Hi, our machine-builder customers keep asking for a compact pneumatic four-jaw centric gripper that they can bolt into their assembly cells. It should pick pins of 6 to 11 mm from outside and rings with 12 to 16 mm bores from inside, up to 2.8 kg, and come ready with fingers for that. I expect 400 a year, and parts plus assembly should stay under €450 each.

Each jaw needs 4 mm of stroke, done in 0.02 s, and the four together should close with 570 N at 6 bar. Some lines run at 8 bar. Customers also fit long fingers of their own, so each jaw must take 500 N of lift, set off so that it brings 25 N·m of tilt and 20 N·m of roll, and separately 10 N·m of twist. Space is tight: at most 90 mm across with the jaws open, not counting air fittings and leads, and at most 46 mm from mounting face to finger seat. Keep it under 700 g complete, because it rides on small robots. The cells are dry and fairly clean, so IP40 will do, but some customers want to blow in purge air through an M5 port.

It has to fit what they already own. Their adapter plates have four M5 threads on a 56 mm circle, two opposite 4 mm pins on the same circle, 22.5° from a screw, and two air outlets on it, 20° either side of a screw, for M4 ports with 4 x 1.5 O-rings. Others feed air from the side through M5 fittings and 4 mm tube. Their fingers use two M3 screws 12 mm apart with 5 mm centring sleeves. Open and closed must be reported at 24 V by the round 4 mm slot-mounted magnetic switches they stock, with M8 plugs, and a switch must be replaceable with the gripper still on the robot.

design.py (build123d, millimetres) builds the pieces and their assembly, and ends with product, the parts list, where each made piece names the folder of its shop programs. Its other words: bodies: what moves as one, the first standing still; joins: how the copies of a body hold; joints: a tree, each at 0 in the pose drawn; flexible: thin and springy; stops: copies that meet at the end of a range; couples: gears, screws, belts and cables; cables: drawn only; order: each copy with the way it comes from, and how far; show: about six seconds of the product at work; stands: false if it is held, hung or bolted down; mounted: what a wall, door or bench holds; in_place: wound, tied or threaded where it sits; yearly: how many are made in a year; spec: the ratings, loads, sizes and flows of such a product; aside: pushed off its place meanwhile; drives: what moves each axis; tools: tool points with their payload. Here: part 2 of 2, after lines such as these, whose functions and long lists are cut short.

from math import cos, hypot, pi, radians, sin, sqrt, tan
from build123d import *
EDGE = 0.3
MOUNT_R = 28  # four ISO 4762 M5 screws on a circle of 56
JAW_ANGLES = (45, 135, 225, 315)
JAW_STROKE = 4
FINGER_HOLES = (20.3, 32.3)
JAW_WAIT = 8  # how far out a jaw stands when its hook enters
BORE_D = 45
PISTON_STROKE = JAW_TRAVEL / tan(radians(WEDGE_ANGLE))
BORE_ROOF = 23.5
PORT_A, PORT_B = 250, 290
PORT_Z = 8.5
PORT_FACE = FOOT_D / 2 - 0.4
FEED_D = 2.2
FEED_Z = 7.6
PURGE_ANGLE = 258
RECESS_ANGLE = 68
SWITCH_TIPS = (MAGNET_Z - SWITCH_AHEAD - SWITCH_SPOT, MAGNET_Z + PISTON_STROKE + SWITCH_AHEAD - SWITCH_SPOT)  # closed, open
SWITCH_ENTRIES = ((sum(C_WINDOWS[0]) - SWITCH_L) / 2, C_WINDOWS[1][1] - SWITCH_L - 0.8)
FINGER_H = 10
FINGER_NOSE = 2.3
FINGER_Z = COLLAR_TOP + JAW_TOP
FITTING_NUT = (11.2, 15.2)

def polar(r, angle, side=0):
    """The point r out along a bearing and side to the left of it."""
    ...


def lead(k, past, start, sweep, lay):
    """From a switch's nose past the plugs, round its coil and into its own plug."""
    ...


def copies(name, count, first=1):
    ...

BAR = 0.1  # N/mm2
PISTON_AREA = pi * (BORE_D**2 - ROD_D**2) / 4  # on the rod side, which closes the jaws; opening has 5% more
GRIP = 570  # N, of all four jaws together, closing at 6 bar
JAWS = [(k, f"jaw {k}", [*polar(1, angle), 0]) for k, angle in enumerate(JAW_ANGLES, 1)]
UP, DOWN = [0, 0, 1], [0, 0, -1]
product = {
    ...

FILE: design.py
    # Air: 6 bar (2 to 8) from the cell's 5/2 valve, to fitting 1 to open and fitting 2 to close; the cell's stop circuit acts on that valve.
    # 24 V DC, 50 mA each, from the cell's controller: switch 1 (closed) and switch 2 (open) each have one three-core lead
    # to an M8 plug, pin 1 +24 V, pin 3 0 V, pin 4 the PNP signal. There is no motor, brake or board in the gripper.
    "cables": [
        lead(0, [([16, 35, 7.5], [0, 0.3, -0.95]), ([14.8, 43.5, 1.3], [-0.15, 1, 0])], 180, -945, 210),
        lead(1, [([10.6, 38, 20.5], [-0.25, 0.55, -0.8]), ([2, 46, 13.5], [-0.85, 0.5, -0.2]), ([-9, 53, 11.5], [-0.7, 0.6, -0.4])], 0, 945, 90),
    ],
    "order": [
        {"put": ["Housing-1"]},
        # Seals, bore, bush and stem get a lithium grease for NBR; ribs, T-slots and hooks are packed with a high-pressure
        # grease for slideways, which the gaps over the ribs' tips and beside the hooks store; renewed every 2 million cycles
        {"put": ["Rod seal-1"], "from": DOWN, "travel": 30},
        {"put": ["Stem bush-1"], "from": DOWN, "travel": 30},
        {"put": copies("Direct port plug", 2), "from": DOWN, "travel": 10},
        {"put": ["Cross hole plug-1"], "from": [*polar(1, PORT_B), 0], "travel": 10},
        {"put": ["Purge port plug-1"], "from": [*polar(1, PURGE_ANGLE), 0], "travel": 10},
        *[{"put": [f"Base jaw-{k}"], "from": way, "travel": 35} for k, _, way in JAWS],
        # The jaws wait against a setting ring round the collar; the stem finds its bush first, then the hooks enter and draw the jaws in
        {"put": ["Wedge hook-1"], "from": UP, "travel": 35, "aside": {f"Base jaw-{k}": [JAW_WAIT * v for v in way] for k, _, way in JAWS}},
        {"group": "piston", "steps": [
            {"put": ["Piston-1"]},
            {"put": ["Magnet-1", "Screw seal-1"], "from": DOWN, "travel": 10},
            {"put": ["Guide ring-1"], "from": DOWN, "travel": 10},
            {"put": ["Piston seal-1"], "from": UP, "travel": 10}]},
        {"put": ["@piston"], "from": DOWN, "travel": 20},
        {"put": ["Piston screw-1"], "from": DOWN, "travel": 25},
        {"group": "cover", "steps": [
            {"put": ["Bottom cover-1"]},
            {"put": ["Cover seal-1"], "from": UP, "travel": 10}]},
        {"put": ["@cover"], "from": DOWN, "travel": 12},
        {"put": copies("Bottom cover screw", 4), "from": DOWN, "travel": 12},
        {"put": ["Top cover-1", "Label-1"], "from": UP, "travel": 10},
        {"put": copies("Top cover screw", 2), "from": UP, "travel": 10},
        {"put": copies("Centring sleeve", 8), "from": UP, "travel": 10},
        *[{"put": [f"Finger-{k}"], "from": UP, "travel": 20} for k, _, _ in JAWS],
        {"put": copies("Finger screw", 8), "from": UP, "travel": 22},
        *[{"put": parts, "from": [*polar(1, angle), 0], "travel": 15} for k, angle in ((1, PORT_A), (2, PORT_B))
          for parts in ([f"Fitting seal-{k}"], [f"Air fitting-{k}", f"Fitting sleeve-{k}"])],
        # Each switch goes in sideways at its window, and slides along the slot to its place
        *[{"put": [f"Magnetic switch-{k}"], "path": [[0, 0, entry - tip], [*polar(14, RECESS_ANGLE), 0]]} for k, (entry, tip) in enumerate(zip(SWITCH_ENTRIES, SWITCH_TIPS), 1)],
        {"put": copies("Switch screw", 2), "from": [*polar(1, RECESS_ANGLE), 0], "travel": 18},
        *[{"put": [f"Plug body-{k}", f"Plug nut-{k}", f"Plug tag-{k}"], "from": [0, 1, 0], "travel": 20} for k in (2, 1)],
        {"put": [*copies("Tag tie", 2), *copies("Cable tie", 4)], "in_place": "tied"},
    ],
    "show": [
        {"move": {"piston": end}, "seconds": seconds} for seconds in (1.4, 1, 0.6) for end in (PISTON_STROKE, 0)
    ],
    "stands": False,
    "mounted": ["Housing-1"],
    "spec": {
        "grams": 600,
        "volts": 24,
        "ip": 40,
        "mates": [["Housing-1", f"PCD {2 * MOUNT_R}"], ["Housing-1", "M5"], ["Housing-1", "M4"], ["Base jaw-1", "M3"]],
        "work": [{"drive": "piston", "by": "fluid", "out": "jaw 1", "travel": JAW_STROKE, "newtons": GRIP, "rated": round(6 * BAR * PISTON_AREA)}],
        "loads": [
            {"in": "Housing-1", "bar": 8},
            # A jaw's rating: Fz 500 N, set off so that it gives My 25 and Mx 20 N m, and Mz 10 N m
            {"on": "Base jaw-1", "newtons": 500, "way": UP, "at": [*polar(sum(FINGER_HOLES) / 2 + 50, JAW_ANGLES[0], 40), FINGER_Z]},
            {"on": "Base jaw-1", "newtons": 200, "way": JAWS[1][2], "at": [*polar(sum(FINGER_HOLES) / 2 + 50, JAW_ANGLES[0]), FINGER_Z]},
            {"on": "Finger-1", "newtons": GRIP / 4, "way": JAWS[0][2], "at": [*polar(FINGER_NOSE, JAW_ANGLES[0]), FINGER_Z + FINGER_H / 2]},
        ],
        "flows": [  # a stroke in 0.02 s needs a bore of 2
            {"of": "air", "bar": 6, "in": [*polar(PORT_FACE + FITTING_NUT[0], PORT_A), PORT_Z], "out": [*polar(BORE_D / 3, PORT_A), FEED_Z + EDGE], "open": {"piston": PISTON_STROKE / 2}, "bore": 2},
            {"of": "air", "bar": 6, "in": [*polar(PORT_FACE + FITTING_NUT[0], PORT_B), PORT_Z], "out": [*polar(BORE_D / 3, PORT_B), BORE_ROOF - FEED_D / 2 - EDGE], "open": {"piston": PISTON_STROKE / 2}, "bore": 2},
        ],
    },
}
